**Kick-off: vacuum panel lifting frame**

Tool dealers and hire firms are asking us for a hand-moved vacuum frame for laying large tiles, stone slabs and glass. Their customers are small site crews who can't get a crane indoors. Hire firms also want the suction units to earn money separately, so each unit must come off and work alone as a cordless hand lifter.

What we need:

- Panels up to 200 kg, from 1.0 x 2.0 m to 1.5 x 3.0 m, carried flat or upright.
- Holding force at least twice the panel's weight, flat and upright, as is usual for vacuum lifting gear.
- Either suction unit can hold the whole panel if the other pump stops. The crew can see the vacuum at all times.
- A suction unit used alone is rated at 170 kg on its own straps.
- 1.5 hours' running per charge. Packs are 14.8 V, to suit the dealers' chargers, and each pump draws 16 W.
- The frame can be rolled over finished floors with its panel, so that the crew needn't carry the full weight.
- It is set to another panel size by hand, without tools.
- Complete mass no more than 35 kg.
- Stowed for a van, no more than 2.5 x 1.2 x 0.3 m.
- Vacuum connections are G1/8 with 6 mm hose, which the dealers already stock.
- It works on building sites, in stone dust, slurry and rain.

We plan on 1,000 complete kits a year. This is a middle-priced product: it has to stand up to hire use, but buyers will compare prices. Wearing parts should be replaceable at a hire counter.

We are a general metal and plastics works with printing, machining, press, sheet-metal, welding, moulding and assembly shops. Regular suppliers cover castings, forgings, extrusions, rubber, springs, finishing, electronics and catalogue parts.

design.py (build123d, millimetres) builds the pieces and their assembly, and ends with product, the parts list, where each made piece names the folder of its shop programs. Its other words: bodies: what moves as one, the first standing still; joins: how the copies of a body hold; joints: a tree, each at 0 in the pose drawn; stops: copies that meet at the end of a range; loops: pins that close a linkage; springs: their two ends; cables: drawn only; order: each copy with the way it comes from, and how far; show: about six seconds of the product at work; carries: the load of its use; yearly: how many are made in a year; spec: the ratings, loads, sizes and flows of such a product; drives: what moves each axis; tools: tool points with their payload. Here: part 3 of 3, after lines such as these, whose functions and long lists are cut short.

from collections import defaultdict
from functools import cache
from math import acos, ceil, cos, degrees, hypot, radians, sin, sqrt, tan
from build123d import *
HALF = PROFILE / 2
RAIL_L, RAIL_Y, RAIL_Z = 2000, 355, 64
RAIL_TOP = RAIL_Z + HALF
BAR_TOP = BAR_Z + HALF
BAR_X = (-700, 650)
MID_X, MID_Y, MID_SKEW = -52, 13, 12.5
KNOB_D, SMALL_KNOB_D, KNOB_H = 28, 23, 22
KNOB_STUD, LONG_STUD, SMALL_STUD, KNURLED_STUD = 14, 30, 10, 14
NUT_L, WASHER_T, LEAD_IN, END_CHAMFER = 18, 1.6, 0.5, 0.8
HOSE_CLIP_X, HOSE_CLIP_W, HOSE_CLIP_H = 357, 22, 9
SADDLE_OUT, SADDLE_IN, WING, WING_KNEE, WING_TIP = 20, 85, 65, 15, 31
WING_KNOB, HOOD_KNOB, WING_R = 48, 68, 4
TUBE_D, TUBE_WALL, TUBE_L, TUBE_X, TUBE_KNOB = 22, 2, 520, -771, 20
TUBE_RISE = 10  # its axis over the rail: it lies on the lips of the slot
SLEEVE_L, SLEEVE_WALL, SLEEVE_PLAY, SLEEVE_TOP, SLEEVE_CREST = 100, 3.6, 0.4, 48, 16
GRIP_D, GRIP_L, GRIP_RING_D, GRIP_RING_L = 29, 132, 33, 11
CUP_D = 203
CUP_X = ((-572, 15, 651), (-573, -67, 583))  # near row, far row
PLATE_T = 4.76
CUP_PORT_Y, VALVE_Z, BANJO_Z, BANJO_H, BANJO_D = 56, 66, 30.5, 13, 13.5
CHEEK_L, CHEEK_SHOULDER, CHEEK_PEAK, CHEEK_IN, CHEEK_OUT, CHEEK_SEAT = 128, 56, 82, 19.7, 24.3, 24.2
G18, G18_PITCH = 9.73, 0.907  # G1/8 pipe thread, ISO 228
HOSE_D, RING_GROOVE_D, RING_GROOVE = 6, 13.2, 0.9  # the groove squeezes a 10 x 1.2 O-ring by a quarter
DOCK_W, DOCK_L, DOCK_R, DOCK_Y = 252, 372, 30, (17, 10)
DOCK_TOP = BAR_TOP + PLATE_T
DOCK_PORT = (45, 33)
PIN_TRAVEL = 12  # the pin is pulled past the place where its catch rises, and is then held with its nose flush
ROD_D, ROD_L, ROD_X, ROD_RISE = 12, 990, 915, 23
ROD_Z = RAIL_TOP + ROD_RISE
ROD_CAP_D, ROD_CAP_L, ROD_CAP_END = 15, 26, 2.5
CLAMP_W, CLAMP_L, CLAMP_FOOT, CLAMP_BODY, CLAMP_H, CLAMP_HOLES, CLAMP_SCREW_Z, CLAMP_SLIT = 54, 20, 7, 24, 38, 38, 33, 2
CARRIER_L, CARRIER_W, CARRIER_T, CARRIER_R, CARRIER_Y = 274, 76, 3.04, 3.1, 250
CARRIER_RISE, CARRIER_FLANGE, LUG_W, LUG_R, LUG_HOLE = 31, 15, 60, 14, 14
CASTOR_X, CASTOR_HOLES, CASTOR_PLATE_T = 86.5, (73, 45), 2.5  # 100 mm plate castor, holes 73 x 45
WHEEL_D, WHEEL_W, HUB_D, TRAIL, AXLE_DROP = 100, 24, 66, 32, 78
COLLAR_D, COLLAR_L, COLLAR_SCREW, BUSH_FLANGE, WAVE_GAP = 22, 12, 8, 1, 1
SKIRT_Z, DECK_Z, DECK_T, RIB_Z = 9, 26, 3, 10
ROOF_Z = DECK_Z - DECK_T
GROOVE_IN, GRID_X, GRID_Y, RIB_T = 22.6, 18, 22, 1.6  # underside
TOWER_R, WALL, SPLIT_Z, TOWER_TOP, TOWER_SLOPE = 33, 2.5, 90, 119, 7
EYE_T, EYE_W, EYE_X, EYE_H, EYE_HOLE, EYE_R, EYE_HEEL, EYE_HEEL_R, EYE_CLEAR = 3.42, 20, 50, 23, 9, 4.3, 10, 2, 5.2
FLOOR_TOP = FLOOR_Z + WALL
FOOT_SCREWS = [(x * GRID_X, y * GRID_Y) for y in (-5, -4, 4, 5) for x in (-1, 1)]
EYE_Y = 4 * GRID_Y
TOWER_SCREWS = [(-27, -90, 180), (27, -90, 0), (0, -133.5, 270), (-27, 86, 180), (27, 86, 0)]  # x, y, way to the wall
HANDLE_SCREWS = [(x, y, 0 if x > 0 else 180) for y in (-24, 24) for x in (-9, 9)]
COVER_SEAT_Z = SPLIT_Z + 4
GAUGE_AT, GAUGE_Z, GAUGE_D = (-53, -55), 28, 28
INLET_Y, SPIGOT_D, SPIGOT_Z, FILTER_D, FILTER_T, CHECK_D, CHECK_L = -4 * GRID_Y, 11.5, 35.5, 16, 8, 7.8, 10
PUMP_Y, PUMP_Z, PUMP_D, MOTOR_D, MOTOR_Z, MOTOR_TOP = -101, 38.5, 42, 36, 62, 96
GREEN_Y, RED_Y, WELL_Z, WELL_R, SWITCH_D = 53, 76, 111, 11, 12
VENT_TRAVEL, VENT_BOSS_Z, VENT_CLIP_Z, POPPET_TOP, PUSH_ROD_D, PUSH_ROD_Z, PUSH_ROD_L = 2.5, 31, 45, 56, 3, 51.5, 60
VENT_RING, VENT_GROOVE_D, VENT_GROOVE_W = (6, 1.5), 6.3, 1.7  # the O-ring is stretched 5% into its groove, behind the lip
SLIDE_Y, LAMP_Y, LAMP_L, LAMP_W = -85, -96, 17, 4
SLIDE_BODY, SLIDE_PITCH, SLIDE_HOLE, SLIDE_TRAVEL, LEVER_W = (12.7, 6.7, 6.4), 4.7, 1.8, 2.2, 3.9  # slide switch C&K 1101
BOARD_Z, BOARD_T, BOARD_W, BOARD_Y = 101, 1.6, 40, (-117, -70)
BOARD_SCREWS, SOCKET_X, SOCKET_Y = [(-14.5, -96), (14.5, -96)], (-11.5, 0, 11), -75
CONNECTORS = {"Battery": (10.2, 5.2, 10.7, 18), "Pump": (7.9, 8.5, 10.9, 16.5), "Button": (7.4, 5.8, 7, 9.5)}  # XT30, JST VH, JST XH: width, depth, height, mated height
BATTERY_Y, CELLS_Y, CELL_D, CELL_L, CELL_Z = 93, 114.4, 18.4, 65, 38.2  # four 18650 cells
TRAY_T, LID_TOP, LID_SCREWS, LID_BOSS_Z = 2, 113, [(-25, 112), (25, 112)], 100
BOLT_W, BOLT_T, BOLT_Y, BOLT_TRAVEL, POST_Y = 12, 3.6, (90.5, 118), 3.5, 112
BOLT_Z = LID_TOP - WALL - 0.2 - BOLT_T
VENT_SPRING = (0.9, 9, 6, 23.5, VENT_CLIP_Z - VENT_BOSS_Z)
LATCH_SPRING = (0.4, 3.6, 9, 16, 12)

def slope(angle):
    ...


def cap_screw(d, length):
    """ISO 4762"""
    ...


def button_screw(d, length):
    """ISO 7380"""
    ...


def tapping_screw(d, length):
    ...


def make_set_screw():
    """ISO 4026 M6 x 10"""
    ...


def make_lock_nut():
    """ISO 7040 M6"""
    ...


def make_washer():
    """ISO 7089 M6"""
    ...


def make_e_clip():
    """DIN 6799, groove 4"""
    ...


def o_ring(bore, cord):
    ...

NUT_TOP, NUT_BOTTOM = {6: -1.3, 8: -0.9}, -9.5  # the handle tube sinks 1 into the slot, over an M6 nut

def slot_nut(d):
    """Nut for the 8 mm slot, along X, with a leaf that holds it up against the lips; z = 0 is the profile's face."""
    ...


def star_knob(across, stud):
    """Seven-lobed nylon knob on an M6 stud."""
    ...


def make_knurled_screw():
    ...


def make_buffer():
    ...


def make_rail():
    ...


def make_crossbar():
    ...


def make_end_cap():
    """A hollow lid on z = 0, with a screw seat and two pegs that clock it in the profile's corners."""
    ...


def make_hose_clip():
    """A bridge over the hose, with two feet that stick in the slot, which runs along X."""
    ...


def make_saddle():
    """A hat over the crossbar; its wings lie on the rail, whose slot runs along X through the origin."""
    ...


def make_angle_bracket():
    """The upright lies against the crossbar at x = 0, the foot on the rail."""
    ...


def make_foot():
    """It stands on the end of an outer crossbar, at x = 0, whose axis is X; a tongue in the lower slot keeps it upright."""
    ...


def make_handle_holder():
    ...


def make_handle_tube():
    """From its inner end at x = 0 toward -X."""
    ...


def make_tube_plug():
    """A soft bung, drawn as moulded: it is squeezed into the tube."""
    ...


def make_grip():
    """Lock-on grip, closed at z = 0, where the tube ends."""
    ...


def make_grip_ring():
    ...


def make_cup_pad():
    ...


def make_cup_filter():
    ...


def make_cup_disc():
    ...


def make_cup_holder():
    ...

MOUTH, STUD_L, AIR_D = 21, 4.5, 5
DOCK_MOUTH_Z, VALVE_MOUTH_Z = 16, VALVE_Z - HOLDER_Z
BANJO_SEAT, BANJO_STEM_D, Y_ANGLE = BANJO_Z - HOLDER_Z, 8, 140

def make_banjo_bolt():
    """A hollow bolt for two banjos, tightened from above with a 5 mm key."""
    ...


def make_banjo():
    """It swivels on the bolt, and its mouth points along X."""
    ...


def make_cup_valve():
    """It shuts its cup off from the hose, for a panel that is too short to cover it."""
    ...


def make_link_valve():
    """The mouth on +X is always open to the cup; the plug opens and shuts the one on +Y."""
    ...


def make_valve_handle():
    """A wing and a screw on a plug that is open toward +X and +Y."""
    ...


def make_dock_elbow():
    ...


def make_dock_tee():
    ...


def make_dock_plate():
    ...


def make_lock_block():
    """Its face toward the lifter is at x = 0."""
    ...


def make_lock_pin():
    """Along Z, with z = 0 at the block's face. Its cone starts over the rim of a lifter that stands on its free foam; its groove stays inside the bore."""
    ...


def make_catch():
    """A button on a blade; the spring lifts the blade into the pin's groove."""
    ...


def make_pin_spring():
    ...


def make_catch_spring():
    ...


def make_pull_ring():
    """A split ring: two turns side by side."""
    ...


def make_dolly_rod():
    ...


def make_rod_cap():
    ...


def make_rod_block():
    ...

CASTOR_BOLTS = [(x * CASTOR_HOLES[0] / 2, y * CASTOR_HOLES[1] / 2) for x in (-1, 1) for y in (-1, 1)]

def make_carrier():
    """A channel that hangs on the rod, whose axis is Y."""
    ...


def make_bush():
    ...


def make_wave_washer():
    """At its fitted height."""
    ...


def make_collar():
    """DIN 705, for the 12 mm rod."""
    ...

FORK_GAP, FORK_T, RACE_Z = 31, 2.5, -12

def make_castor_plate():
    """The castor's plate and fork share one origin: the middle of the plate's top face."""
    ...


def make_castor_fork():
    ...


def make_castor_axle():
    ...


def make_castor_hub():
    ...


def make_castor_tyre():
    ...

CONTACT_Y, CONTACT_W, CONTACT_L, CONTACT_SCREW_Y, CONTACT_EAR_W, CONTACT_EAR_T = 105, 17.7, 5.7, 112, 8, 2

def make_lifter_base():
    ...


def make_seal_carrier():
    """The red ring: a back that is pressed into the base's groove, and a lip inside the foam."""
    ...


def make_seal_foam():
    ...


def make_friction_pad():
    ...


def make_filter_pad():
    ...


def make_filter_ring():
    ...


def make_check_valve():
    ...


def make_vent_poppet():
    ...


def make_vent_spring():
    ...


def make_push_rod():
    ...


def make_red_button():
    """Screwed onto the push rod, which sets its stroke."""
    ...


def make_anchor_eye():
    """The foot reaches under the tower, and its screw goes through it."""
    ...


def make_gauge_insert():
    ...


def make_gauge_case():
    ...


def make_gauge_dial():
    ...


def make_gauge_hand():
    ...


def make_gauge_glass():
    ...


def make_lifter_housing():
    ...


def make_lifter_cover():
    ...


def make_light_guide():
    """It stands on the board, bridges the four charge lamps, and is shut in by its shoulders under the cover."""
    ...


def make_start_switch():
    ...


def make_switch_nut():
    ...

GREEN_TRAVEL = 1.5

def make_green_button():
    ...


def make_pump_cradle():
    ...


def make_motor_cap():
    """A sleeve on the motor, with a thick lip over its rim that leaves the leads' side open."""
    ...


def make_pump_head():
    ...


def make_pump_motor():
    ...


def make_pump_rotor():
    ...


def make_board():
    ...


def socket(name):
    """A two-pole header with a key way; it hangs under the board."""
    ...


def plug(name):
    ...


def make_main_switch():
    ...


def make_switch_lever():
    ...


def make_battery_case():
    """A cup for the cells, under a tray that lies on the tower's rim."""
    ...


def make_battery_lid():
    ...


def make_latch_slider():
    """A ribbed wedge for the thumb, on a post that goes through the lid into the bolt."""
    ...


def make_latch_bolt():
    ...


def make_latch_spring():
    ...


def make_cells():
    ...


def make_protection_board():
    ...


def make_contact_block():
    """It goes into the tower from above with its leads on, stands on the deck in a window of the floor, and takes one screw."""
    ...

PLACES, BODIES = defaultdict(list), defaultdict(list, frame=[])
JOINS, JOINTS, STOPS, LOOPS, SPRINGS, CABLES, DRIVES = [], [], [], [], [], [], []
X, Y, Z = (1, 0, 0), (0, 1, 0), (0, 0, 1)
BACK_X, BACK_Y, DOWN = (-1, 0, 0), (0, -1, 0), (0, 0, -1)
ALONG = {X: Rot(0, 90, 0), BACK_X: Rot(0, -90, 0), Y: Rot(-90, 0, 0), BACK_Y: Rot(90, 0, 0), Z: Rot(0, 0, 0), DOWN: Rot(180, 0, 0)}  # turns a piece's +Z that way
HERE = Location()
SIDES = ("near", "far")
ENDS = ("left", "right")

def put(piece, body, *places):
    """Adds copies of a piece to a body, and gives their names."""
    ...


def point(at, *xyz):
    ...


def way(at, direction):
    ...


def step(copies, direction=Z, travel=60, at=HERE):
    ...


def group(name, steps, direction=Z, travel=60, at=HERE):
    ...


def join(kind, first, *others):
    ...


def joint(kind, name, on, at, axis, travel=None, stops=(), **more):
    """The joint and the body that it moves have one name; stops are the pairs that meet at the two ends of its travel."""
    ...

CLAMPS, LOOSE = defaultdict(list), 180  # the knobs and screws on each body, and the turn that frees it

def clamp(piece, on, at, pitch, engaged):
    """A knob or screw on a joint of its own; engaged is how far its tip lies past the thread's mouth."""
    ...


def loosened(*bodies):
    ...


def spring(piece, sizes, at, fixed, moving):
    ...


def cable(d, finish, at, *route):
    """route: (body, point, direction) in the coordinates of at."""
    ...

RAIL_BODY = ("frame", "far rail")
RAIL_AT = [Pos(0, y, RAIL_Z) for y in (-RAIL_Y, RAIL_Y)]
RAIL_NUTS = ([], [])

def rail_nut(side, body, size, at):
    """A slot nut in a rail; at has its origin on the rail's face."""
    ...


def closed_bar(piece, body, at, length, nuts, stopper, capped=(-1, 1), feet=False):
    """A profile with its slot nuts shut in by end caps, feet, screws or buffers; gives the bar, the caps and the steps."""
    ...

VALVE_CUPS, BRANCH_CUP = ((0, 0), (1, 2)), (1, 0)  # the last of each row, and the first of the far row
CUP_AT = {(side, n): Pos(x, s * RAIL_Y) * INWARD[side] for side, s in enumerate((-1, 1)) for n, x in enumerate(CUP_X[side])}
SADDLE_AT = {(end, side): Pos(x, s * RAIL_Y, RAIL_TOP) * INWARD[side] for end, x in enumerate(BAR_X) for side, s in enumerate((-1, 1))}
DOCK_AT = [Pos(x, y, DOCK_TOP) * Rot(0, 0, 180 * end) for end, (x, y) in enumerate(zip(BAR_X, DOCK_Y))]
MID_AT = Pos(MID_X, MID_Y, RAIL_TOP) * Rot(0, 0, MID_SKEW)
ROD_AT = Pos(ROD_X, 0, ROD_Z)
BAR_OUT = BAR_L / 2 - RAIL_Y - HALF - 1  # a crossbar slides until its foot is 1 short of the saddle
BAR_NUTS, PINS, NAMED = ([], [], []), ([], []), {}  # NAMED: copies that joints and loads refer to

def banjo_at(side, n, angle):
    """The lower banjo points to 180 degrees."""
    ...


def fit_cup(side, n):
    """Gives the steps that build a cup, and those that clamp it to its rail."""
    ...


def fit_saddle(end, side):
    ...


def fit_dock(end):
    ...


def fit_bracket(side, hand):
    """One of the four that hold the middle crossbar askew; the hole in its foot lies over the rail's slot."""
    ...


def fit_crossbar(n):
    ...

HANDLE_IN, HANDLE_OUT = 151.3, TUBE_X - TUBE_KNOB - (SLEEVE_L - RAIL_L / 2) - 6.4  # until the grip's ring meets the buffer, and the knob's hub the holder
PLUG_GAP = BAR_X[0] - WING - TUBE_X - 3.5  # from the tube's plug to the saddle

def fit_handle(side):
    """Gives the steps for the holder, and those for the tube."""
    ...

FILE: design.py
def fit_castor(side, n, top):
    body, swivel, wheel = f"{SIDES[side]} carrier", f"{SIDES[side]} swivel {n + 1}", f"{SIDES[side]} wheel {n + 1}"
    axle = top * Pos(-TRAIL, 0, -AXLE_DROP) * ALONG[Y]
    castor = put("Castor plate", body, top) + put("Castor fork", swivel, top) + put("Castor axle", swivel, axle) + put("Castor hub", wheel, axle) + put("Castor tyre", wheel, axle)
    washers = put("Washer M6", body, *[top * Pos(u, v, CARRIER_T) for u, v in CASTOR_BOLTS])
    screws = put("Screw M6x16", body, *[top * Pos(u, v, CARRIER_T + WASHER_T) for u, v in CASTOR_BOLTS])
    nuts = put("Lock nut M6", body, *[top * Pos(u, v, -CASTOR_PLATE_T) * ALONG[DOWN] for u, v in CASTOR_BOLTS])
    joint("hinge", swivel, body, top * Pos(0, 0, RACE_Z), Z)
    joint("hinge", wheel, swivel, axle, Z)
    return [step(castor, DOWN, 60), step(washers, Z, 10), step(screws, Z, 30), step(nuts, DOWN, 12)]


def fit_dolly_side(side):
    """Gives the steps that thread carrier, collars and block onto the rod, and those that fix the block to its rail."""
    s = 2 * side - 1
    body, guide, stand = (f"{SIDES[side]} {name}" for name in ("carrier", "collars", "block"))
    at, outward = ROD_AT * Pos(0, s * CARRIER_Y), (0, s, 0)
    lugs = [at * ALONG[direction] * Pos(0, 0, CARRIER_W / 2) for direction in ((0, -s, 0), outward)]
    carrier, bushes, washer = put("Carrier", body, at), put("Bush", body, *lugs), put("Wave washer", guide, lugs[0] * Pos(0, 0, BUSH_FLANGE))
    castors = [one for n, u in enumerate((-CASTOR_X, CASTOR_X)) for one in fit_castor(side, n, at * Pos(u, 0, CARRIER_RISE - CARRIER_T))]
    beside = CARRIER_W / 2 + BUSH_FLANGE + COLLAR_L / 2
    middles = [at * Pos(0, v) * Rot(0, -45, 0) for v in (-s * (beside + WAVE_GAP), s * beside)]
    collars = put("Collar", guide, *[middle * ALONG[Y] * Pos(0, 0, -COLLAR_L / 2) for middle in middles])
    grubs = [clamp("Collar screw", guide, middle * ALONG[X] * Pos(0, 0, ROD_D / 2 + COLLAR_SCREW), 1, (COLLAR_D - ROD_D) / 2) for middle in middles]
    foot = Pos(ROD_X, s * RAIL_Y, RAIL_TOP)
    block, cap = put("Rod block", stand, foot), put("Rod cap", "dolly rod", ROD_AT * ALONG[outward] * Pos(0, 0, ROD_L / 2))
    holes = [foot * Pos(u, 0) for u in (-CLAMP_HOLES / 2, CLAMP_HOLES / 2)]
    nuts = [nut for hole in holes for nut in rail_nut(side, stand, 6, hole)]
    screws = [screw for hole in holes for screw in clamp("Cap screw M6x16", stand, hole * Pos(0, 0, CLAMP_FOOT), 1, 16 - CLAMP_FOOT + NUT_TOP[6])]
    pinch = put("Screw M4x20", stand, foot * Pos(-CLAMP_BODY / 2, 0, CLAMP_SCREW_Z) * ALONG[BACK_X])
    join("press", bushes, carrier)
    join("press", cap, ROD)
    joint("hinge", body, guide, at, Y, holds_by=washer + bushes[:1])
    NAMED["dolly", side], NAMED["inner collar", side] = (block, cap, collars[1:], grubs[1], nuts[1:]), collars[:1]
    built = group(body, [{"put": carrier}, *[step([bush], Z, 15, lug) for bush, lug in zip(bushes, lugs)], *castors], outward, 320)
    threaded = [step(collars[:1], outward, 320), step(grubs[0], X, 15, middles[0]), step(washer, outward, 320), *built, step(collars[1:], outward, 240), step(grubs[1], X, 15, middles[1]),
                step(block, outward, 180), step(cap, outward, 40)]
    return threaded, [step(screws, Z, 50), step(pinch, BACK_X, 30)]


def fit_hose_clip():
    """It is pulled out before a saddle or bracket is slid past it."""
    at = Pos(HOSE_CLIP_X, RAIL_Y, RAIL_TOP)
    joint("slide", "hose clip", "far rail", at, Z, (0, 60), loose=True)
    return [step(put("Hose clip", "hose clip", at), Z, 20)]


def fit_rail(side, holder_steps):
    rail, caps, steps = closed_bar("Rail", RAIL_BODY[side], RAIL_AT[side], RAIL_L, RAIL_NUTS[side], "Buffer", capped=(1,))
    NAMED["rail", side] = (rail, caps)
    return group(f"{SIDES[side]} rail", steps[:2] + holder_steps + steps[2:])


WIDER = ROD_L / 2 + ROD_CAP_END - ROD_CAP_L - RAIL_Y - CLAMP_L / 2  # until the rod's cap meets its block
NARROWER = RAIL_Y - CLAMP_L / 2 - CARRIER_Y - CARRIER_W / 2 - BUSH_FLANGE - COLLAR_L  # until the block meets a collar
CARRIER_IN = 2 * (CARRIER_Y - CARRIER_W / 2 - BUSH_FLANGE - WAVE_GAP - COLLAR_L)  # until the inner collars meet
DOLLY_IN, DOLLY_OUT = 30, RAIL_L / 2 - ROD_X - CLAMP_HOLES / 2 - NUT_L / 2  # until a wheel nears the saddle, and a nut meets the rail's cap
BAR_TRAVEL = ((-PLUG_GAP - HANDLE_OUT, 449), (-498, 26))  # until a handle, the middle crossbar or the dolly is met


def set_slides():
    """The frame's settings: each is a slide that knobs or screws clamp."""
    rails = [NAMED["rail", side][0] for side in (0, 1)]
    saddles, brackets = [[f"{name} {side} saddle" for side in SIDES] for name in ENDS], [f"{side} brackets" for side in SIDES]
    # To roll a panel, the dolly is run out to the rails' ends and the carriers are swung that way, before the panel is picked up. The wheels then reach 41 past the buffers,
    # and the frame goes on end or leans back like a sack truck. It is put down on end, on its cups' side or, without a panel, on its feet, which outreach the lifters.
    # The carriers move with the rails. At 105 from their blocks, the most that is used, the castors just swivel past the rails; against the blocks, for the full 200 kg, they swivel away from them.
    across, far_side = loosened(*saddles[0], *saddles[1], *brackets), loosened(saddles[0][1], saddles[1][1], brackets[1]) | {"far handle": HANDLE_OUT}
    for side, (along, on_rail, wide, on_rod) in enumerate((("near block", "frame", "dolly rod", "near block"), ("far rail", "far block", "far block", "dolly rod"))):
        block, cap, collar, grub, nut = NAMED["dolly", side]
        at, guide, one_side = Pos(ROD_X, RAIL_AT[side].position.Y, ROD_Z), f"{SIDES[side]} collars", across | {("far block", "dolly rod")[side]: 0}
        joint("slide", along, on_rail, at * Pos(0, 0, -ROD_RISE), BACK_X if side else X, (-DOLLY_IN, DOLLY_OUT), (None, nut + NAMED["rail", side][1]), holds_by=block + rails[side],
              after=loosened(f"{SIDES[side]} block") | far_side)
        joint("slide", wide, on_rod, at, Y, (-NARROWER, WIDER), (collar + block, cap + block), holds_by=block + ROD, after=one_side)
        joint("slide", guide, "dolly rod", ROD_AT * Pos(0, (2 * side - 1) * CARRIER_Y), Y if side else BACK_Y, (-CARRIER_IN, WIDER + NARROWER),
              (NAMED["inner collar", 0] + NAMED["inner collar", 1], collar + block), holds_by=grub + ROD, after=one_side | loosened(guide) | {wide: WIDER})
    for end, name in enumerate(ENDS):
        near, far, bar = NAMED["saddle", end, 0], NAMED["saddle", end, 1], NAMED["bar", end][0]
        to_dock, stop = RAIL_Y - SADDLE_IN - DOCK_L / 2 + DOCK_Y[end], NAMED["hood nut", end, 0] + NAMED["bar", end][1][:1]
        joint("slide", f"{name} near saddle", "frame", SADDLE_AT[end, 0], X, BAR_TRAVEL[end], holds_by=near + rails[0],
              after=loosened(*saddles[end]) | ({} if end else {f"{side} handle": HANDLE_OUT for side in SIDES}))
        joint("slide", f"{name} crossbar", f"{name} near saddle", SADDLE_AT[end, 0] * Pos(0, 0, HALF), Y, (-to_dock, BAR_OUT), (None, stop), holds_by=near + bar, after=loosened(*saddles[end]))
        joint("slide", f"{name} far saddle", f"{name} crossbar", SADDLE_AT[end, 1] * Pos(0, 0, HALF), BACK_Y, (-NARROWER, WIDER), holds_by=far + bar)
        joint("slide", f"{name} dock", f"{name} crossbar", Pos(BAR_X[end], DOCK_Y[end], BAR_TOP), Y, (-to_dock, to_dock - 2 * DOCK_Y[end]), holds_by=NAMED["dock", end] + bar, after=loosened(f"{name} dock"))
        LOOPS.append({"between": ["far rail", f"{name} far saddle"], "type": "slot", "at": point(SADDLE_AT[end, 1], WING_KNOB, 0, 0), "axis": Z, "along": X})
    near, far, bar = NAMED["bracket", 0, 1], NAMED["bracket", 1, 1], NAMED["bar", 2][0]
    # Each bracket can also swivel on its one screw, so that the bar can be set square; here its skew stays
    crossing = [Pos(MID_X - (y - MID_Y) * slope(MID_SKEW), y, RAIL_TOP) for y in (-RAIL_Y, RAIL_Y)]
    joint("slide", "near brackets", "frame", crossing[0], X, (-449, 498), holds_by=near[:1] + rails[0], after=loosened(*brackets))
    joint("slide", "middle crossbar", "near brackets", MID_AT * Pos(0, -RAIL_Y, HALF), Y, (-120, 100), holds_by=near[1:] + bar, after=loosened(*brackets))
    joint("slide", "far brackets", "middle crossbar", MID_AT * Pos(0, RAIL_Y, HALF), Y, (-NARROWER, 126), holds_by=far[1:] + bar)
    LOOPS.append({"between": ["far rail", "far brackets"], "type": "slot", "at": point(crossing[1], 0, 0, 0), "axis": Z, "along": X})
    for (side, n), at in CUP_AT.items():
        name, row = f"{SIDES[side]} cup {n + 1}", CUP_X[side]
        low = (row[n - 1] + CUP_D if n else SLEEVE_L - RAIL_L / 2 + CHEEK_L / 2 - 0.9) - row[n]
        high = (row[n + 1] - CUP_D if n < 2 else RAIL_L / 2 - NUT_L / 2) - row[n]
        joint("slide", name, RAIL_BODY[side], Pos(0, 0, RAIL_Z) * at, BACK_X if side else X, (low, high), holds_by=NAMED["cup", side, n][2][:1] + rails[side], after=loosened(name))

def fit_lifter(end):
    """Builds one lifter on its dock, and gives the steps of its assembly."""
    at, dock = Pos(BAR_X[end], DOCK_Y[end], DOCK_TOP), f"{ENDS[end]} dock"
    body, vent, start, lever, shaft, battery, latch = (f"{ENDS[end]} {name}" for name in ("lifter", "vent", "start button", "main switch", "pump shaft", "battery", "latch"))
    base, carrier, foam = put("Lifter base", body, at), put("Seal carrier", body, at), put("Seal foam", body, at)
    joint("slide", body, dock, at, Z, (0, 60), comes_out=True, holds_by=PINS[end][0][1][:1] + base, after={name: PIN_TRAVEL for name, _, _ in PINS[end]})
    seat = at * Pos(0, INLET_Y, SPIGOT_Z - CHECK_L)  # the vacuum draws the check valve onto this shoulder, and the cradle shuts it in
    check = put("Check valve", body, seat) + put("Check valve ring", body, seat * Pos(0, 0, CHECK_L / 2))
    sieve, lock = put("Filter pad", body, at * Pos(0, INLET_Y, ROOF_Z - FILTER_T)), put("Filter ring", body, at * Pos(0, INLET_Y, ROOF_Z - FILTER_T - 4))
    pads = put("Friction pad", body, *[at * Pos(u * 1.5 * GRID_X, v * 2.5 * GRID_Y) for u in (-1, 1) for v in (-1, 1)])
    port = at * Pos(*GAUGE_AT, GAUGE_Z)
    insert, gasket = put("Gauge insert", body, port), put("Port O-ring", body, port * Pos(0, 0, -RING_GROOVE / 2))
    gauge = [put(f"Gauge {part}", body, port)[0] for part in ("case", "dial", "hand", "glass")]
    join("press", base, carrier, lock, pads)
    join("press", insert, base)  # melted in by its knurl
    join("press", foam, carrier)
    join("press", gauge[:1], gauge[1:2], gauge[3:])
    join("press", gauge[2:3], gauge[1:2])
    steps = [{"put": base}, step(insert, Z, 20), step(gasket, Z, 20), step(check, Z, 20), step(sieve, DOWN, 30), step(lock, DOWN, 30), step(pads, DOWN, 30), step(carrier, DOWN, 40), step(foam, DOWN, 40), step(gauge, Z, 30)]

    axis = at * Pos(0, RED_Y)
    poppet, seal, clip = put("Vent poppet", vent, axis), put("Vent O-ring", vent, axis * Pos(0, 0, ROOF_Z + VENT_RING[1] / 2)), put("E-clip", vent, axis * Pos(0, 0, VENT_CLIP_Z))
    rod, red = put("Push rod", vent, axis * Pos(0, 0, PUSH_ROD_Z + PUSH_ROD_L)), put("Red button", vent, axis)  # the rod is threadlocked in the poppet
    steps += [*group(f"{ENDS[end]} poppet", [{"put": poppet}, step(seal, Z, 35), step(rod, Z, 20)], DOWN, 130), step(spring("Vent spring", VENT_SPRING, axis * Pos(0, 0, VENT_BOSS_Z), body, vent), Z, 100),
              step(clip, BACK_X, 15)]

    eyes = put("Anchor eye", body, *[at * Pos(0, v, DECK_Z) * Rot(0, 0, turn) for v in (-EYE_Y, EYE_Y) for turn in (0, 180)])
    housing, cradle, contacts = put("Lifter housing", body, at), put("Pump cradle", body, at), put("Contact block", body, at)
    pump = put("Pump head", body, at) + put("Pump motor", body, at) + put("Pump rotor", shaft, at)
    join("press", cradle, base, pump[:1])
    cap = put("Motor cap", body, at)
    join("press", cap, pump[1:2])
    joint("hinge", shaft, body, at * Pos(0, PUMP_Y, MOTOR_Z), Z)
    DRIVES.append({"joint": shaft, "by": pump[1:], "rated": 0.03, "peak": 0.1, "speed": 21000, "brake": False})
    steps += [step(eyes, Z, 30), step(housing, Z, 100), step(put("Tapping screw 4.2x16", body, *[at * Pos(u, v, FLOOR_TOP) for u, v in FOOT_SCREWS]), Z, 80),
              step(contacts, Z, 80), step(put("Tapping screw 2.9x9.5", body, at * Pos(0, CONTACT_SCREW_Y, DECK_Z + CONTACT_EAR_T)), Z, 80), step(cradle, Z, 70), step(pump, Z, 70), step(cap, Z, 30)]

    face, switch_at = at * Pos(0, 0, BOARD_Z), at * Pos(0, GREEN_Y, WELL_Z)
    cover, guide, board = put("Lifter cover", body, at), put("Light guide", body, at), put("Board", body, face)
    green = put("Start switch", body, switch_at) + put("Green button", start, switch_at)
    main = put("Main switch", body, face * Pos(0, SLIDE_Y, BOARD_T)) + put("Switch lever", lever, face * Pos(0, SLIDE_Y, BOARD_T))
    sockets, plugs = ([put(f"{name} {half}", body, face * Pos(u, SOCKET_Y))[0] for name, u in zip(CONNECTORS, SOCKET_X)] for half in ("socket", "plug"))
    nut = put("Switch nut", body, switch_at * Pos(0, 0, -WALL - 2))
    join("solder", board, main[:1], sockets)
    joint("slide", start, body, switch_at, DOWN, (0, GREEN_TRAVEL))
    joint("slide", lever, body, face * Pos(0, SLIDE_Y, BOARD_T + 3), BACK_X, (0, SLIDE_TRAVEL))
    joint("slide", vent, body, axis * Pos(0, 0, DECK_Z), DOWN, (0, VENT_TRAVEL), (poppet + base, red + cover))
    stuffed = group(f"{ENDS[end]} board", [{"put": board}, step(main, Z, 20), *[step(list(pair), DOWN, 20) for pair in zip(sockets, plugs)]], DOWN, 40)
    board_screws = put("Tapping screw 2.9x9.5", body, *[face * Pos(u, v) * ALONG[DOWN] for u, v in BOARD_SCREWS])
    closing = group(f"{ENDS[end]} cover", [{"put": cover}, step(guide, DOWN, 40), step(green, Z, 30), step(nut, DOWN, 30), *stuffed, step(board_screws, DOWN, 30)], Z, 40)
    closing += [step(put("Tapping screw 2.9x13", body, *[at * Pos(u, v, COVER_SEAT_Z) for u, v, _ in TOWER_SCREWS + HANDLE_SCREWS]), Z, 50), step(red, Z, 20)]

    case, lid, cells = put("Battery case", battery, at), put("Battery lid", battery, at), put("Cells", battery, at) + put("Protection board", battery, at)
    slider, bolt = put("Latch slider", latch, at), put("Latch bolt", latch, at)
    bolt_spring = spring("Latch spring", LATCH_SPRING, at * Pos(0, BOLT_Y[1] + LATCH_SPRING[4], BOLT_Z + BOLT_T / 2) * ALONG[BACK_Y], battery, latch)
    join("solder", cells[:1], cells[1:])  # by the cells' nickel tabs
    join("weld", slider, bolt)  # ultrasonic
    joint("slide", battery, body, at * Pos(0, CELLS_Y, SPLIT_Z), Z, (0, 70), comes_out=True, holds_by=bolt + cover, after={latch: BOLT_TRAVEL})
    joint("slide", latch, battery, at * Pos(0, POST_Y, LID_TOP), Y, (0, BOLT_TRAVEL), (slider + lid, slider + lid))
    latched = group(f"{ENDS[end]} lid", [{"put": lid}, step(slider, Z, 20), *group(f"{ENDS[end]} bolt", [{"put": bolt}, step(bolt_spring, Y, 15)], DOWN, 30)], Z, 30)
    lid_screws = put("Tapping screw 2.9x9.5", battery, *[at * Pos(u, v, LID_BOSS_Z + 2.5) for u, v in LID_SCREWS])
    # The pack can go in last as well: the cover's edge pushes its bolt aside. Here it goes in first
    steps += group(battery, [{"put": case}, step(cells, Z, 70), *latched, step(lid_screws, Z, 30)], Z, 100) + closing

    # Supply, one rail in each lifter: 14.8 V, 2.6 Ah from the pack, through its protection board and the contact block (5 A), to J1 (XT30, 15 A), a 3 A fuse and the main switch (6 A).
    # Pump motor, 1.1 A running and 4 A stalled on a full pack: J2 (JST VH, 10 A), switched by MOSFET Q1 (12 A), with diode D1 across it.
    # U1 reads that current at shunt R12, and turns Q1 off after 0.3 s over 2 A; the fuse is for short circuits.
    # 5 V, 30 mA from regulator U2: controller U1, the four charge lamps, and the green start and stop button on J3 (JST XH). The main switch cuts all of it.
    # The pack is taken out to be charged through its own socket, from a 16.8 V mains charger that limits current and voltage.
    # No plug fits another's socket. The battery and pump leads hang in loops beside the pump, so that they are plugged in with the cover turned over beside the housing.
    (battery_x, pump_x, button_x), (battery_z, pump_z, button_z) = SOCKET_X, (BOARD_Z - sizes[3] for sizes in CONNECTORS.values())
    for s, finish in ((-1, "red plastic"), (1, "black plastic")):
        pole, floor = 1.25 * s, FLOOR_TOP + 1.3
        cable(1.4, finish, at, (body, (7 * s, CONTACT_Y - CONTACT_L / 2, floor), BACK_Y), (body, (12 * s, 91, floor), BACK_Y), (body, (12 * s, 79, floor + 0.5), BACK_Y), (body, (8 * s, 68, 48), Z),
              (body, (3 * s, 64, 70), (0, -0.4, 1)), (body, (pole, 45, 80), BACK_Y), (body, (pole, -54, 80), BACK_Y), (body, (pole - 3, -67.5, 68), DOWN), (body, (pole - 5, -67.5, 46), DOWN),
              (body, (pole - 8, -71.5, 40), (-0.6, -0.8, 0)), (body, (battery_x + pole, SOCKET_Y, 46), Z), (body, (battery_x + 2 * pole, SOCKET_Y, battery_z), Z))
        cable(1.4, finish, at, (body, (13 * s, PUMP_Y + 2, MOTOR_TOP + 0.9), Y), (body, (17 * s, -89, MOTOR_TOP - 0.5), (0.3 * s, 1, -0.4)), (body, (19.5 * s, -81, 84), DOWN), (body, (17 * s, -80, 62), DOWN),
              (body, (9 * s, -78.5, 54.5), (-s, 0.2, 0)), (body, (pump_x + 2 * s, -77, 63), Z), (body, (pump_x + 2 * s, SOCKET_Y, pump_z), Z))
        cable(1.1, "yellow plastic", at, (body, (2.5 * s, GREEN_Y, WELL_Z - 16), DOWN), (body, (2 * s, 44, 87), BACK_Y), (body, (2 * s, -50, 86), BACK_Y), (body, (pole + 8, -68, 82), (0.5, -1, 0)),
              (body, (button_x + pole, SOCKET_Y, button_z), Z))
    built, docked = group(body, steps, Z, 80)
    return [built, {**docked, "aside": {copy: [PIN_TRAVEL * v for v in way(block_at, X)] for _, copies, block_at in PINS[end] for copy in copies}}]


def fit_all():
    """Places every copy, and gives the order of assembly."""
    cups, cup_clamps = zip(*[fit_cup(side, n) for side, n in CUP_AT])
    saddles = [fit_saddle(end, side) for end, side in SADDLE_AT]
    docks = [fit_dock(end) for end in (0, 1)]
    brackets = [fit_bracket(side, hand) for side in (0, 1) for hand in (-1, 1)]
    bars = [fit_crossbar(n) for n in range(3)]
    holders, handles = zip(*[fit_handle(side) for side in (0, 1)])
    threaded, feet = zip(*[fit_dolly_side(side) for side in (0, 1)])
    dolly = group("dolly", [{"put": ROD}, *threaded[0], *threaded[1]], Z, 150)
    rails = [fit_rail(side, holders[side]) for side in (0, 1)]
    lifters = [fit_lifter(end) for end in (0, 1)]
    set_slides()
    return [one for steps in (*cups, *rails, *cup_clamps, *bars, *saddles, *brackets, *docks, *handles, dolly, *feet, *lifters, fit_hose_clip()) for one in steps]


ROD = put("Dolly rod", "dolly rod", ROD_AT * ALONG[Y])
ORDER = fit_all()


def cup_mouth(side, n, angle):
    """Body, point and outward direction of a mouth of a cup's fitting."""
    at = CUP_AT[side, n] * Pos(0, CUP_PORT_Y, VALVE_Z) * Rot(0, 0, angle) if (side, n) in VALVE_CUPS else banjo_at(side, n, angle)
    return f"{SIDES[side]} cup {n + 1}", point(at, MOUTH, 0, 0), way(at, X)


def dock_mouth(end, angle):
    at = DOCK_AT[end] * Pos(*DOCK_PORT, -PLATE_T - DOCK_MOUTH_Z) * Rot(0, 0, angle)
    return f"{ENDS[end]} dock", point(at, MOUTH, 0, 0), way(at, X)


def hose(start, slack, end):
    """6 x 4 polyurethane hose from mouth to mouth; slack gives its points on each body that it lies along or round."""
    route = [(body, Vector(p)) for body, points in ((start[0], [start[1]]), *slack.items(), (end[0], [end[1]])) for p in points]
    bends = [(body, tuple(b), (b - a).normalized() + (c - b).normalized()) for (_, a), (body, b), (_, c) in zip(route, route[1:], route[2:])]
    cable(HOSE_D, "black rubber", HERE, start, *bends, (end[0], end[1], -Vector(end[2])))


CLIPPED_Z = RAIL_TOP + HOSE_D / 2 + 0.2
# The vacuum circuit: left dock, far cups 1 to 3, link valve, right dock, near cups 3 to 1. No valve opens to the air, and none lies between a dock and its row,
# so each gauge reads its row's cups, and an empty dock reads as no vacuum. With the link valve open either lifter empties and releases all six; shut, each row is a circuit of its own.
# For a far move of a cup, dock or crossbar the slack is unwound
# Each hose to a dock has a turn of slack under the plate
hose(dock_mouth(0, 90), {"left dock": [(-655, 100, 101), (-672, 130, 74), (-720, 134, 62), (-770, 90, 56), (-762, 22, 50), (-702, -4, 46), (-646, 36, 44), (-628, 125, 48)],
                         "far rail": [(-588, 188, 48), (-540, 205, 38), (-517, 236, 40)]}, cup_mouth(1, 0, Y_ANGLE))
hose(cup_mouth(1, 0, 180), {"far rail": [(-505, 291, 46), (-452, 300, 54), (-402, 324, 100), (-366, 385, 160), (-335, 412, 70), (-300, 392, 28), (-250, 360, 20), (-205, 360, 18), (-168, 378, 26),
                                         (-150, 420, 42), (-166, 446, 72), (-196, 428, 98), (-219, 378, 104), (-190, 320, 80), (-130, 304, 54)]}, cup_mouth(1, 1, 0))
hose(cup_mouth(1, 1, 180), {"far rail": [(-10, 298, 41), (76, 320, 92), (131, 362, 112), (163, 396, 71), (195, 358, 27), (267, 277, 25), (338, 286, 42), (HOSE_CLIP_X, 306, 74),
                                         *[(HOSE_CLIP_X, RAIL_Y + v, CLIPPED_Z) for v in (-25, -12, 12, 25)], (338, 412, 86), (305, 408, 52),
                                         (287, 360, 30), (311, 322, 28), (375, 314, 64), (454, 320, 108), (515, 305, 88)]}, cup_mouth(1, 2, 0))
hose(cup_mouth(1, 2, 90), {"right dock": [(596, 190, 50), (640, 120, 42), (715, 108, 42), (750, 165, 46), (705, 218, 54), (635, 190, 66), (607, 110, 80), (605, 40, 104)]}, dock_mouth(1, 270))
hose(dock_mouth(1, 90), {"right dock": [(606, -68, 100), (630, -94, 72), (692, -92, 66), (740, -35, 58), (716, 32, 50), (650, 36, 44), (616, -25, 42), (628, -88, 44)],
                         "right crossbar": [(655, -150, 56), (666, -204, 62), (699, -233, 55), (717, -273, 50)]}, cup_mouth(0, 2, 0))
hose(cup_mouth(0, 2, 180), {"frame": [(590, -294, 46), (550, -284, 62), (469, -302, 72), (383, -326, 78), (302, -305, 88), (234, -237, 110), (162, -199, 125), (56, -222, 133), (-7, -234, 134), (-36, -220, 104),
                                      (-14, -204, 74), (35, -203, 64), (74, -245, 56), (68, -285, 51)]}, cup_mouth(0, 1, 0))
hose(cup_mouth(0, 1, 180), {"frame": [(-50, -308, 42), (-106, -354, 28), (-156, -364, 28), (-215, -325, 36), (-250, -318, 76), (-246, -346, 100), (-213, -384, 86), (-176, -402, 40), (-140, -411, 57),
                                      (-153, -392, 95), (-192, -362, 104), (-238, -338, 112), (-282, -316, 66), (-330, -358, 26), (-372, -442, 36), (-400, -394, 84), (-424, -340, 94), (-466, -307, 78)]},
     cup_mouth(0, 0, 0))


def copies(piece, shape):
    return [place * shape for place in PLACES[piece]]


if __name__ == "__main__":
    assembly = Compound(children=[
        *copies("Rail", make_rail()),  # Rail
        *copies("Crossbar", make_crossbar()),  # Crossbar
        *copies("End cap", make_end_cap()),  # End cap
        *copies("Saddle", make_saddle()),  # Saddle
        *copies("Angle bracket", make_angle_bracket()),  # Angle bracket
        *copies("Foot", make_foot()),  # Foot
        *copies("Handle holder", make_handle_holder()),  # Handle holder
        *copies("Handle tube", make_handle_tube()),  # Handle tube
        *copies("Tube plug", make_tube_plug()),  # Tube plug
        *copies("Cup pad", make_cup_pad()),  # Cup pad
        *copies("Cup disc", make_cup_disc()),  # Cup disc
        *copies("Cup holder", make_cup_holder()),  # Cup holder
        *copies("Dock plate", make_dock_plate()),  # Dock plate
        *copies("Lock block", make_lock_block()),  # Lock block
        *copies("Lock pin", make_lock_pin()),  # Lock pin
        *copies("Catch", make_catch()),  # Catch
        *copies("Pin spring", make_pin_spring()),  # Pin spring
        *copies("Catch spring", make_catch_spring()),  # Catch spring
        *copies("Dolly rod", make_dolly_rod()),  # Dolly rod
        *copies("Rod cap", make_rod_cap()),  # Rod cap
        *copies("Rod block", make_rod_block()),  # Rod block
        *copies("Carrier", make_carrier()),  # Carrier
        *copies("Lifter base", make_lifter_base()),  # Lifter base
        *copies("Lifter housing", make_lifter_housing()),  # Lifter housing
        *copies("Lifter cover", make_lifter_cover()),  # Lifter cover
        *copies("Seal carrier", make_seal_carrier()),  # Seal carrier
        *copies("Seal foam", make_seal_foam()),  # Seal foam
        *copies("Friction pad", make_friction_pad()),  # Friction pad
        *copies("Filter pad", make_filter_pad()),  # Filter pad
        *copies("Filter ring", make_filter_ring()),  # Filter ring
        *copies("Anchor eye", make_anchor_eye()),  # Anchor eye
        *copies("Vent poppet", make_vent_poppet()),  # Vent poppet
        *copies("Vent spring", make_vent_spring()),  # Vent spring
        *copies("Red button", make_red_button()),  # Red button
        *copies("Pump cradle", make_pump_cradle()),  # Pump cradle
        *copies("Motor cap", make_motor_cap()),  # Motor cap
        *copies("Light guide", make_light_guide()),  # Light guide
        *copies("Board", make_board()),  # Board
        *copies("Battery case", make_battery_case()),  # Battery case
        *copies("Battery lid", make_battery_lid()),  # Battery lid
        *copies("Latch slider", make_latch_slider()),  # Latch slider
        *copies("Latch bolt", make_latch_bolt()),  # Latch bolt
        *copies("Latch spring", make_latch_spring()),  # Latch spring
        *copies("Buffer", make_buffer()),  # Buffer
        *copies("Slot nut M6", slot_nut(6)),  # Slot nut M6
        *copies("Slot nut M8", slot_nut(8)),  # Slot nut M8
        *copies("Star knob", star_knob(KNOB_D, KNOB_STUD)),  # Star knob
        *copies("Long star knob", star_knob(KNOB_D, LONG_STUD)),  # Long star knob
        *copies("Small star knob", star_knob(SMALL_KNOB_D, SMALL_STUD)),  # Small star knob
        *copies("Knurled screw", make_knurled_screw()),  # Knurled screw
        *copies("Screw M4x8", button_screw(4, 8)),  # Screw M4x8
        *copies("Block screw M4x8", cap_screw(4, 8)),  # Block screw M4x8
        *copies("Screw M4x20", cap_screw(4, 20)),  # Screw M4x20
        *copies("Set screw", make_set_screw()),  # Set screw
        *copies("Collar screw", cap_screw(6, COLLAR_SCREW)),  # Collar screw
        *copies("Washer M6", make_washer()),  # Washer M6
        *copies("Push rod", make_push_rod()),  # Push rod
        *copies("Gauge insert", make_gauge_insert()),  # Gauge insert
        *copies("Screw M6x12", button_screw(6, 12)),  # Screw M6x12
        *copies("Screw M6x16", button_screw(6, 16)),  # Screw M6x16
        *copies("Cap screw M6x16", cap_screw(6, 16)),  # Cap screw M6x16
        *copies("Screw M8x12", button_screw(8, 12)),  # Screw M8x12
        *copies("Screw M8x16", button_screw(8, 16)),  # Screw M8x16
        *copies("Lock nut M6", make_lock_nut()),  # Lock nut M6
        *copies("Tapping screw 2.9x9.5", tapping_screw(2.9, 9.5)),  # Tapping screw 2.9x9.5
        *copies("Tapping screw 2.9x13", tapping_screw(2.9, 13)),  # Tapping screw 2.9x13
        *copies("Tapping screw 4.2x16", tapping_screw(4.2, 16)),  # Tapping screw 4.2x16
        *copies("E-clip", make_e_clip()),  # E-clip
        *copies("Wave washer", make_wave_washer()),  # Wave washer
        *copies("Port O-ring", o_ring(10, 1.2)),  # Port O-ring
        *copies("Vent O-ring", o_ring(*VENT_RING)),  # Vent O-ring
        *copies("Pull ring", make_pull_ring()),  # Pull ring
        *copies("Grip", make_grip()),  # Grip
        *copies("Grip ring", make_grip_ring()),  # Grip ring
        *copies("Cup filter", make_cup_filter()),  # Cup filter
        *copies("Banjo bolt", make_banjo_bolt()),  # Banjo bolt
        *copies("Lower banjo", make_banjo()),  # Lower banjo
        *copies("Upper banjo", make_banjo()),  # Upper banjo
        *copies("Cup valve", make_cup_valve()),  # Cup valve
        *copies("Cup valve handle", make_valve_handle()),  # Cup valve handle
        *copies("Link valve", make_link_valve()),  # Link valve
        *copies("Link valve handle", make_valve_handle()),  # Link valve handle
        *copies("Hose clip", make_hose_clip()),  # Hose clip
        *copies("Dock elbow", make_dock_elbow()),  # Dock elbow
        *copies("Dock tee", make_dock_tee()),  # Dock tee
        *copies("Bush", make_bush()),  # Bush
        *copies("Collar", make_collar()),  # Collar
        *copies("Castor plate", make_castor_plate()),  # Castor plate
        *copies("Castor fork", make_castor_fork()),  # Castor fork
        *copies("Castor axle", make_castor_axle()),  # Castor axle
        *copies("Castor hub", make_castor_hub()),  # Castor hub
        *copies("Castor tyre", make_castor_tyre()),  # Castor tyre
        *copies("Check valve", make_check_valve()),  # Check valve
        *copies("Check valve ring", o_ring(5.5, 1.5)),  # Check valve ring
        *copies("Gauge case", make_gauge_case()),  # Gauge case
        *copies("Gauge dial", make_gauge_dial()),  # Gauge dial
        *copies("Gauge hand", make_gauge_hand()),  # Gauge hand
        *copies("Gauge glass", make_gauge_glass()),  # Gauge glass
        *copies("Pump head", make_pump_head()),  # Pump head
        *copies("Pump motor", make_pump_motor()),  # Pump motor
        *copies("Pump rotor", make_pump_rotor()),  # Pump rotor
        *copies("Start switch", make_start_switch()),  # Start switch
        *copies("Switch nut", make_switch_nut()),  # Switch nut
        *copies("Green button", make_green_button()),  # Green button
        *copies("Main switch", make_main_switch()),  # Main switch
        *copies("Switch lever", make_switch_lever()),  # Switch lever
        *copies("Battery socket", socket("Battery")),  # Battery socket
        *copies("Battery plug", plug("Battery")),  # Battery plug
        *copies("Pump socket", socket("Pump")),  # Pump socket
        *copies("Pump plug", plug("Pump")),  # Pump plug
        *copies("Button socket", socket("Button")),  # Button socket
        *copies("Button plug", plug("Button")),  # Button plug
        *copies("Cells", make_cells()),  # Cells
        *copies("Protection board", make_protection_board()),  # Protection board
        *copies("Contact block", make_contact_block()),  # Contact block
    ])


def made(material, finish, **more):
    return {"material": material, "finish": finish, **more}


def bought(name, finish=None, material=None, grams=None, *threads, **more):
    told = {"bought": name, "finish": finish, "material": material, "grams": grams, "threads": list(threads), **more}
    return {key: value for key, value in told.items() if value}


def thread(male, d, pitch, z0, z1):
    return {"male": male, "d": d, "pitch": pitch, "from": [0, 0, z0], "to": [0, 0, z1]}


BLACK, NYLON, ANODISED, POWDER, RUBBER = "#1c1d20 plastic", "#26272b plastic", "#1e1f22 anodised", "#1b1c1f paint", "black rubber"
PORT_STUD = thread(True, G18, G18_PITCH, 0, -STUD_L)
CASTOR, GRIP, GAUGE = "swivel castor 100 mm with wheel brake, plate 94 x 63, 90 kg", "lock-on handlebar grip 22 x 135", "vacuum gauge 28 mm, 0 to -1 bar, M5"
PUMP, PACK = "diaphragm vacuum pump with DC motor 14.8 V 16 W, 20 L/min, 80 kPa", "Li-ion cell pack 4S 18650, 14.8 V 2.6 Ah, with protection, thermistor and charge socket"
BANJO, CHECK = "push-in double banjo G1/8, 6 mm, with hexagon socket bolt", "cartridge check valve 8 mm with O-ring"
VALVE, LINK = "swivel mini ball valve elbow G1/8, 6 mm push-in", "swivel mini ball valve tee G1/8, 6 mm push-in"
START, MAIN = "sealed push button switch M12, 24 V 1 A", "slide switch C&K 1101, 28 V 6 A"
XT30, VH, XH = "XT30 connector 2-pole 15 A", "JST VH connector 2-pole 10 A", "JST XH connector 2-pole 3 A"
PIECES = {
    "Rail": made("aluminium 6063-T6", ANODISED),
    "Crossbar": made("aluminium 6063-T6", ANODISED),
    "Saddle": made("mild steel S235", POWDER),
    "Angle bracket": made("mild steel S235", "zinc steel"),
    "Foot": made("structural steel S355", POWDER),  # 196 MPa when the bare frame is dragged on two of them
    "Handle holder": made("aluminium 6063-T6", ANODISED),
    "Handle tube": made("alloy steel 42CrMo4", "chrome"),  # as sold, 30 HRC: 310 MPa at 475 N on the grip, pulled right out
    "Cup pad": made("rubber NBR", RUBBER),
    "Cup disc": made("aluminium 5052-H32", ANODISED),
    "Cup holder": made("aluminium A380", POWDER),
    "Dock plate": made("aluminium 5052-H32", "#303238 anodised"),
    "Lock block": made("PA6-GF30", NYLON),
    "Lock pin": made("stainless steel 304", "stainless steel"),
    "Catch": made("acetal (POM)", BLACK),
    "Pin spring": made("stainless steel 304", "stainless steel"),
    "Catch spring": made("stainless steel 304", "stainless steel"),
    "Dolly rod": made("alloy steel 42CrMo4", "chrome"),  # 45 HRC; with frame and panel on the wheels alone, 410 MPa with the carriers against the blocks and 700 at 105 from them
    "Rod block": made("aluminium 6061-T6", "aluminium"),
    "Carrier": made("structural steel S355", POWDER),  # 145 MPa at that load
    "Lifter base": made("PA6-GF30", NYLON),
    "Lifter housing": made("PA6-GF30", NYLON),
    "Lifter cover": made("PA6-GF30", NYLON),
    "Seal carrier": made("silicone", "#c0281e rubber"),
    "Seal foam": made("foam", RUBBER),  # soft SBR sponge, 15 kPa at a quarter: 75 N to dock, and 25 N at a pull ring
    "Friction pad": made("rubber NBR", RUBBER),
    "Filter pad": made("foam", "grey plastic"),
    "Filter ring": made("TPE", RUBBER),
    "Anchor eye": made("structural steel S355", "zinc steel"),  # for the lifter's own straps: 175 MPa with 170 kg on four
    "Vent poppet": made("brass C360", "brass"),
    "Vent spring": made("stainless steel 304", "stainless steel"),  # 17 N against the 4.6 N with which full vacuum pulls at the poppet; 22 N pressed right down
    "Red button": made("ABS", "#d8262c plastic"),
    "Pump cradle": made("rubber NBR", RUBBER),
    "Motor cap": made("rubber NBR", RUBBER),
    "Light guide": made("PC", "#c6d66a plastic"),
    "Board": made("FR4", "green plastic"),
    "Battery case": made("PC-ABS V0", NYLON),
    "Battery lid": made("PC-ABS V0", NYLON),
    "Latch slider": made("PC-ABS", BLACK),
    "Latch bolt": made("PC-ABS", BLACK),
    "Latch spring": made("stainless steel 304", "stainless steel"),
}
PIECES = {name: {"folder": name.lower().replace(" ", "_"), **piece} for name, piece in PIECES.items()} | {
    "Buffer": bought("conical rubber buffer 28 x 26 with M8 stud", RUBBER, "rubber", 30, thread(True, 8, 1.25, 0, -17)),
    "End cap": bought("cover cap 40 x 40 for slot 8 profile, with centre hole", BLACK, "PA6-GF30", 6),
    "Tube plug": bought("soft plug for 22 x 2 tube", RUBBER, "TPE", 2),
    "Rod cap": bought("rubber end cap 12 x 26", RUBBER, "rubber EPDM", 2),
    "Hose clip": bought("push-in clip for 6 mm hose, slot 8", "white plastic", "PA6", 4),
    "Slot nut M6": bought("T-slot nut M6 with spring leaf, slot 8", "zinc steel", "steel", 17, thread(False, 6, 1, NUT_TOP[6], NUT_BOTTOM)),
    "Slot nut M8": bought("T-slot nut M8 with spring leaf, slot 8", "zinc steel", "steel", 15, thread(False, 8, 1.25, NUT_TOP[8], NUT_BOTTOM)),
    "Star knob": bought("star knob 28, M6x14", BLACK, "PA6", 12, thread(True, 6, 1, 0, -KNOB_STUD)),
    "Long star knob": bought("star knob 28, M6x30", BLACK, "PA6", 16, thread(True, 6, 1, 0, -LONG_STUD)),
    "Small star knob": bought("star knob 23, M6x10", BLACK, "PA6", 8, thread(True, 6, 1, 0, -SMALL_STUD)),
    "Knurled screw": bought("knurled thumb screw 30, M8x14", "stainless steel", "stainless steel", 50, thread(True, 8, 1.25, 0, -KNURLED_STUD)),
    "Screw M4x8": bought("ISO7380 M4x8"),
    "Block screw M4x8": bought("ISO4762 M4x8", "blackened steel"),
    "Screw M4x20": bought("ISO4762 M4x20", "blackened steel"),
    "Set screw": bought("ISO4026 M6x10"),
    "Collar screw": bought("ISO4762 M6x8", "stainless steel"),
    "Washer M6": bought("ISO7089 M6", "blackened steel"),
    "Push rod": bought("ROD M3x60"),
    "Gauge insert": bought("INSERT M5x7"),
    "Screw M6x12": bought("ISO7380 M6x12", "blackened steel"),
    "Screw M6x16": bought("ISO7380 M6x16", "blackened steel"),
    "Cap screw M6x16": bought("ISO4762 M6x16", "blackened steel"),
    "Screw M8x12": bought("ISO7380 M8x12"),
    "Screw M8x16": bought("ISO7380 M8x16", "blackened steel"),
    "Lock nut M6": bought("ISO7040 M6"),
    "Tapping screw 2.9x9.5": bought("TAPPING 2.9x9.5", "blackened steel"),
    "Tapping screw 2.9x13": bought("TAPPING 2.9x13", "blackened steel"),
    "Tapping screw 4.2x16": bought("TAPPING 4.2x16"),
    "E-clip": bought("DIN6799 4"),
    "Wave washer": bought("wave washer 12.5 x 20 x 0.3, 2.0 high free, 80 N at 1.0", "stainless steel", "stainless spring steel 301", 0.5),
    "Port O-ring": bought("ORING 10x1.2", RUBBER, "rubber NBR"),
    "Vent O-ring": bought("ORING 6x1.5", RUBBER, "rubber NBR"),  # 50 Shore A, so that the spring can squeeze it
    "Pull ring": bought("split key ring 25", "stainless steel", "stainless steel", 2),
    "Grip": bought(GRIP, RUBBER, "rubber", 45),
    "Grip ring": bought(GRIP, ANODISED, "aluminium", 9),
    "Cup filter": bought("stainless mesh filter disc 14 x 2", "stainless steel", "stainless steel", 1),
    "Banjo bolt": bought(BANJO, "brass", "brass", 28, PORT_STUD),
    "Lower banjo": bought(BANJO, "#d4d6d4 plastic", "PBT-GF30", 5),
    "Upper banjo": bought(BANJO, "#d4d6d4 plastic", "PBT-GF30", 5),
    "Cup valve": bought(VALVE, "#2b2c30 paint", "brass", 42, PORT_STUD),
    "Cup valve handle": bought(VALVE, BLACK, "PA6", 5),
    "Link valve": bought(LINK, "#2b2c30 paint", "brass", 45, PORT_STUD),
    "Link valve handle": bought(LINK, BLACK, "PA6", 5),
    "Dock elbow": bought("push-in swivel elbow G1/8, 6 mm", "nickel", "brass", 22, PORT_STUD),
    "Dock tee": bought("push-in swivel tee G1/8, 6 mm", "nickel", "brass", 28, PORT_STUD),
    "Bush": bought("flanged plain bush 12 x 14 x 7", BLACK, "acetal (POM)", 1),
    "Collar": bought("shaft collar DIN 705 A12", "stainless steel", "stainless steel", 24, {"male": False, "d": 6, "pitch": 1, "from": [COLLAR_D / 2, 0, COLLAR_L / 2], "to": [ROD_D / 2, 0, COLLAR_L / 2]}),
    "Castor plate": bought(CASTOR, "zinc steel", "steel", 150),
    "Castor fork": bought(CASTOR, "#555b5e paint", "steel", 160),
    "Castor axle": bought(CASTOR, "zinc steel", "steel", 25),
    "Castor hub": bought(CASTOR, "#a9a9a2 plastic", "PP", 70),
    "Castor tyre": bought(CASTOR, RUBBER, "rubber", 115),
    "Check valve": bought(CHECK, "white plastic", "acetal (POM)", 0.4),
    "Check valve ring": bought(CHECK, RUBBER, "rubber NBR", 0.1),
    "Gauge case": bought(GAUGE, BLACK, "brass", 24, thread(True, 5, 0.8, 0, -6)),
    "Gauge dial": bought(GAUGE, "white paint", "aluminium", 1),
    "Gauge hand": bought(GAUGE, "red paint", "aluminium"),
    "Gauge glass": bought(GAUGE, "clear", "PC", 0.4),
    "Pump head": bought(PUMP, "grey plastic", "PA6-GF30", 60),
    "Pump motor": bought(PUMP, "zinc steel", "steel", 130),
    "Pump rotor": bought(PUMP, "copper", "steel", 70),
    "Start switch": bought(START, BLACK, "PA6", 4, thread(True, SWITCH_D, 0.75, 0, -7)),
    "Switch nut": bought("panel nut M12x0.75, 14 across flats", "nickel", "brass", 1, thread(False, SWITCH_D, 0.75, 0, 2)),
    "Green button": bought(START, "#12a596 plastic", "PA6", 2),
    "Main switch": bought(MAIN, "zinc steel", "steel", 1),
    "Switch lever": bought(MAIN, BLACK, "PA6", 0.2),
    "Battery socket": bought(XT30, "yellow plastic", "PA6", 1),
    "Battery plug": bought(XT30, "yellow plastic", "PA6", 1),
    "Pump socket": bought(VH, "white plastic", "PA6", 0.6),
    "Pump plug": bought(VH, "white plastic", "PA6", 0.6),
    "Button socket": bought(XH, "white plastic", "PA6", 0.3),
    "Button plug": bought(XH, "white plastic", "PA6", 0.3),
    "Cells": bought(PACK, "#2a62b8 plastic", "steel", 190),
    "Protection board": bought(PACK, "green plastic", "FR4", 6),
    "Contact block": bought("battery contact block, 2 sprung poles of 3 mm stroke, 5 A", BLACK, "PA6", 2),
}


def both(names, what, value):
    return {f"{name} {what}": value for name in names}


def all_pins(value):
    return {name: value for pins in PINS for name, _, _ in pins}


def all_castors(what, value):
    return {f"{side} {what} {n}": value for side in SIDES for n in (1, 2)}

SHOW = [
    {"move": loosened(*CLAMPS), "seconds": 0.4},
    {"move": both(SIDES, "handle", 100) | both(SIDES, "collars", 80) | {"dolly rod": 80, "far block": 80, "near cup 1": -200, "far cup 1": -200, "far cup 2": 82, "far cup 3": 68} | all_pins(PIN_TRAVEL), "seconds": 1},
    {"move": both(ENDS, "lifter", 55) | {"right near saddle": -120, "near block": DOLLY_OUT, "far rail": DOLLY_OUT}, "seconds": 0.8},
    {"move": both(ENDS, "lifter", 0) | {"left near saddle": 120}, "seconds": 0.8},
    {"move": all_pins(0) | dict.fromkeys(loosened(*CLAMPS), 0), "seconds": 0.4},
    {"move": both(ENDS, "start button", GREEN_TRAVEL), "seconds": 0.2},
    {"light": True, "move": both(ENDS, "start button", 0) | both(ENDS, "pump shaft", 3600) | all_castors("wheel", 720) | all_castors("swivel", 180) | both(SIDES, "carrier", 3), "seconds": 1.3, "steady": True},
    {"move": both(ENDS, "vent", VENT_TRAVEL) | all_castors("swivel", 0) | both(SIDES, "carrier", 0), "seconds": 0.5},
    {"move": both(ENDS, "vent", 0) | loosened(*CLAMPS), "seconds": 0.3},
    {"move": both(SIDES, "handle", 0) | both(ENDS, "near saddle", 0) | both(SIDES, "collars", 0) | both(SIDES, "block", 0) | {"dolly rod": 0, "far rail": 0}
     | {f"{side} cup {n}": 0 for side in SIDES for n in (1, 2, 3)}, "seconds": 0.8},
    {"move": dict.fromkeys(loosened(*CLAMPS), 0), "seconds": 0.2},
]

PANEL_KG = 200
product = {
    "name": "Vacuum panel lifting frame",
    "yearly": 1000,
    "pieces": PIECES,
    "bodies": BODIES,
    "joins": JOINS,
    "joints": JOINTS,
    "stops": STOPS,
    "loops": LOOPS,
    "springs": SPRINGS,
    "cables": CABLES,
    "drives": DRIVES,
    "tools": [{"on": NAMED["cup", side, n][0][0], "at": point(at, 0, 0, 0), "payload_kg": PANEL_KG / len(CUP_AT)} for (side, n), at in CUP_AT.items()],
    "order": ORDER,
    "show": SHOW,
    "carries": [{"on": [NAMED["cup", side, n][1][0] for side, n in CUP_AT], "newtons": 9.81 * PANEL_KG}],
    "spec": {
        "grams": 32600,
        "volts": 14.8,
        "watts": 16,  # each lifter, on its own pack
        "run_hours": 1.5,
        "loads": [{"on": "Handle tube-1", "newtons": 475, "way": [0, 0, -1], "at": [TUBE_X - TUBE_L + GRIP_L / 2, -RAIL_Y, RAIL_TOP + TUBE_RISE]},
                  {"on": "Carrier-1", "newtons": 1140, "way": [-1, 0, 0], "at": [ROD_X, -CARRIER_Y, ROD_Z]},  # the rated panel and the frame: at one grip, and on end on one carrier
                  {"on": "Anchor eye-1", "newtons": 417, "way": Z, "at": point(DOCK_AT[0], EYE_X - EYE_T / 2, -EYE_Y, DECK_Z + EYE_H - 3)}],  # a lifter's own 170 kg on four straps
        "flows": [{"of": "air", "bar": 0.8, "in": point(DOCK_AT[0], *DOCK_PORT, -PLATE_T - 4), "out": point(DOCK_AT[0], 0, PUMP_Y - 7, PUMP_Z), "bore": 3}],
        "mates": [["Dock plate-1", "G1/8"], ["Cup disc-1", "G1/8"]],
    },
}
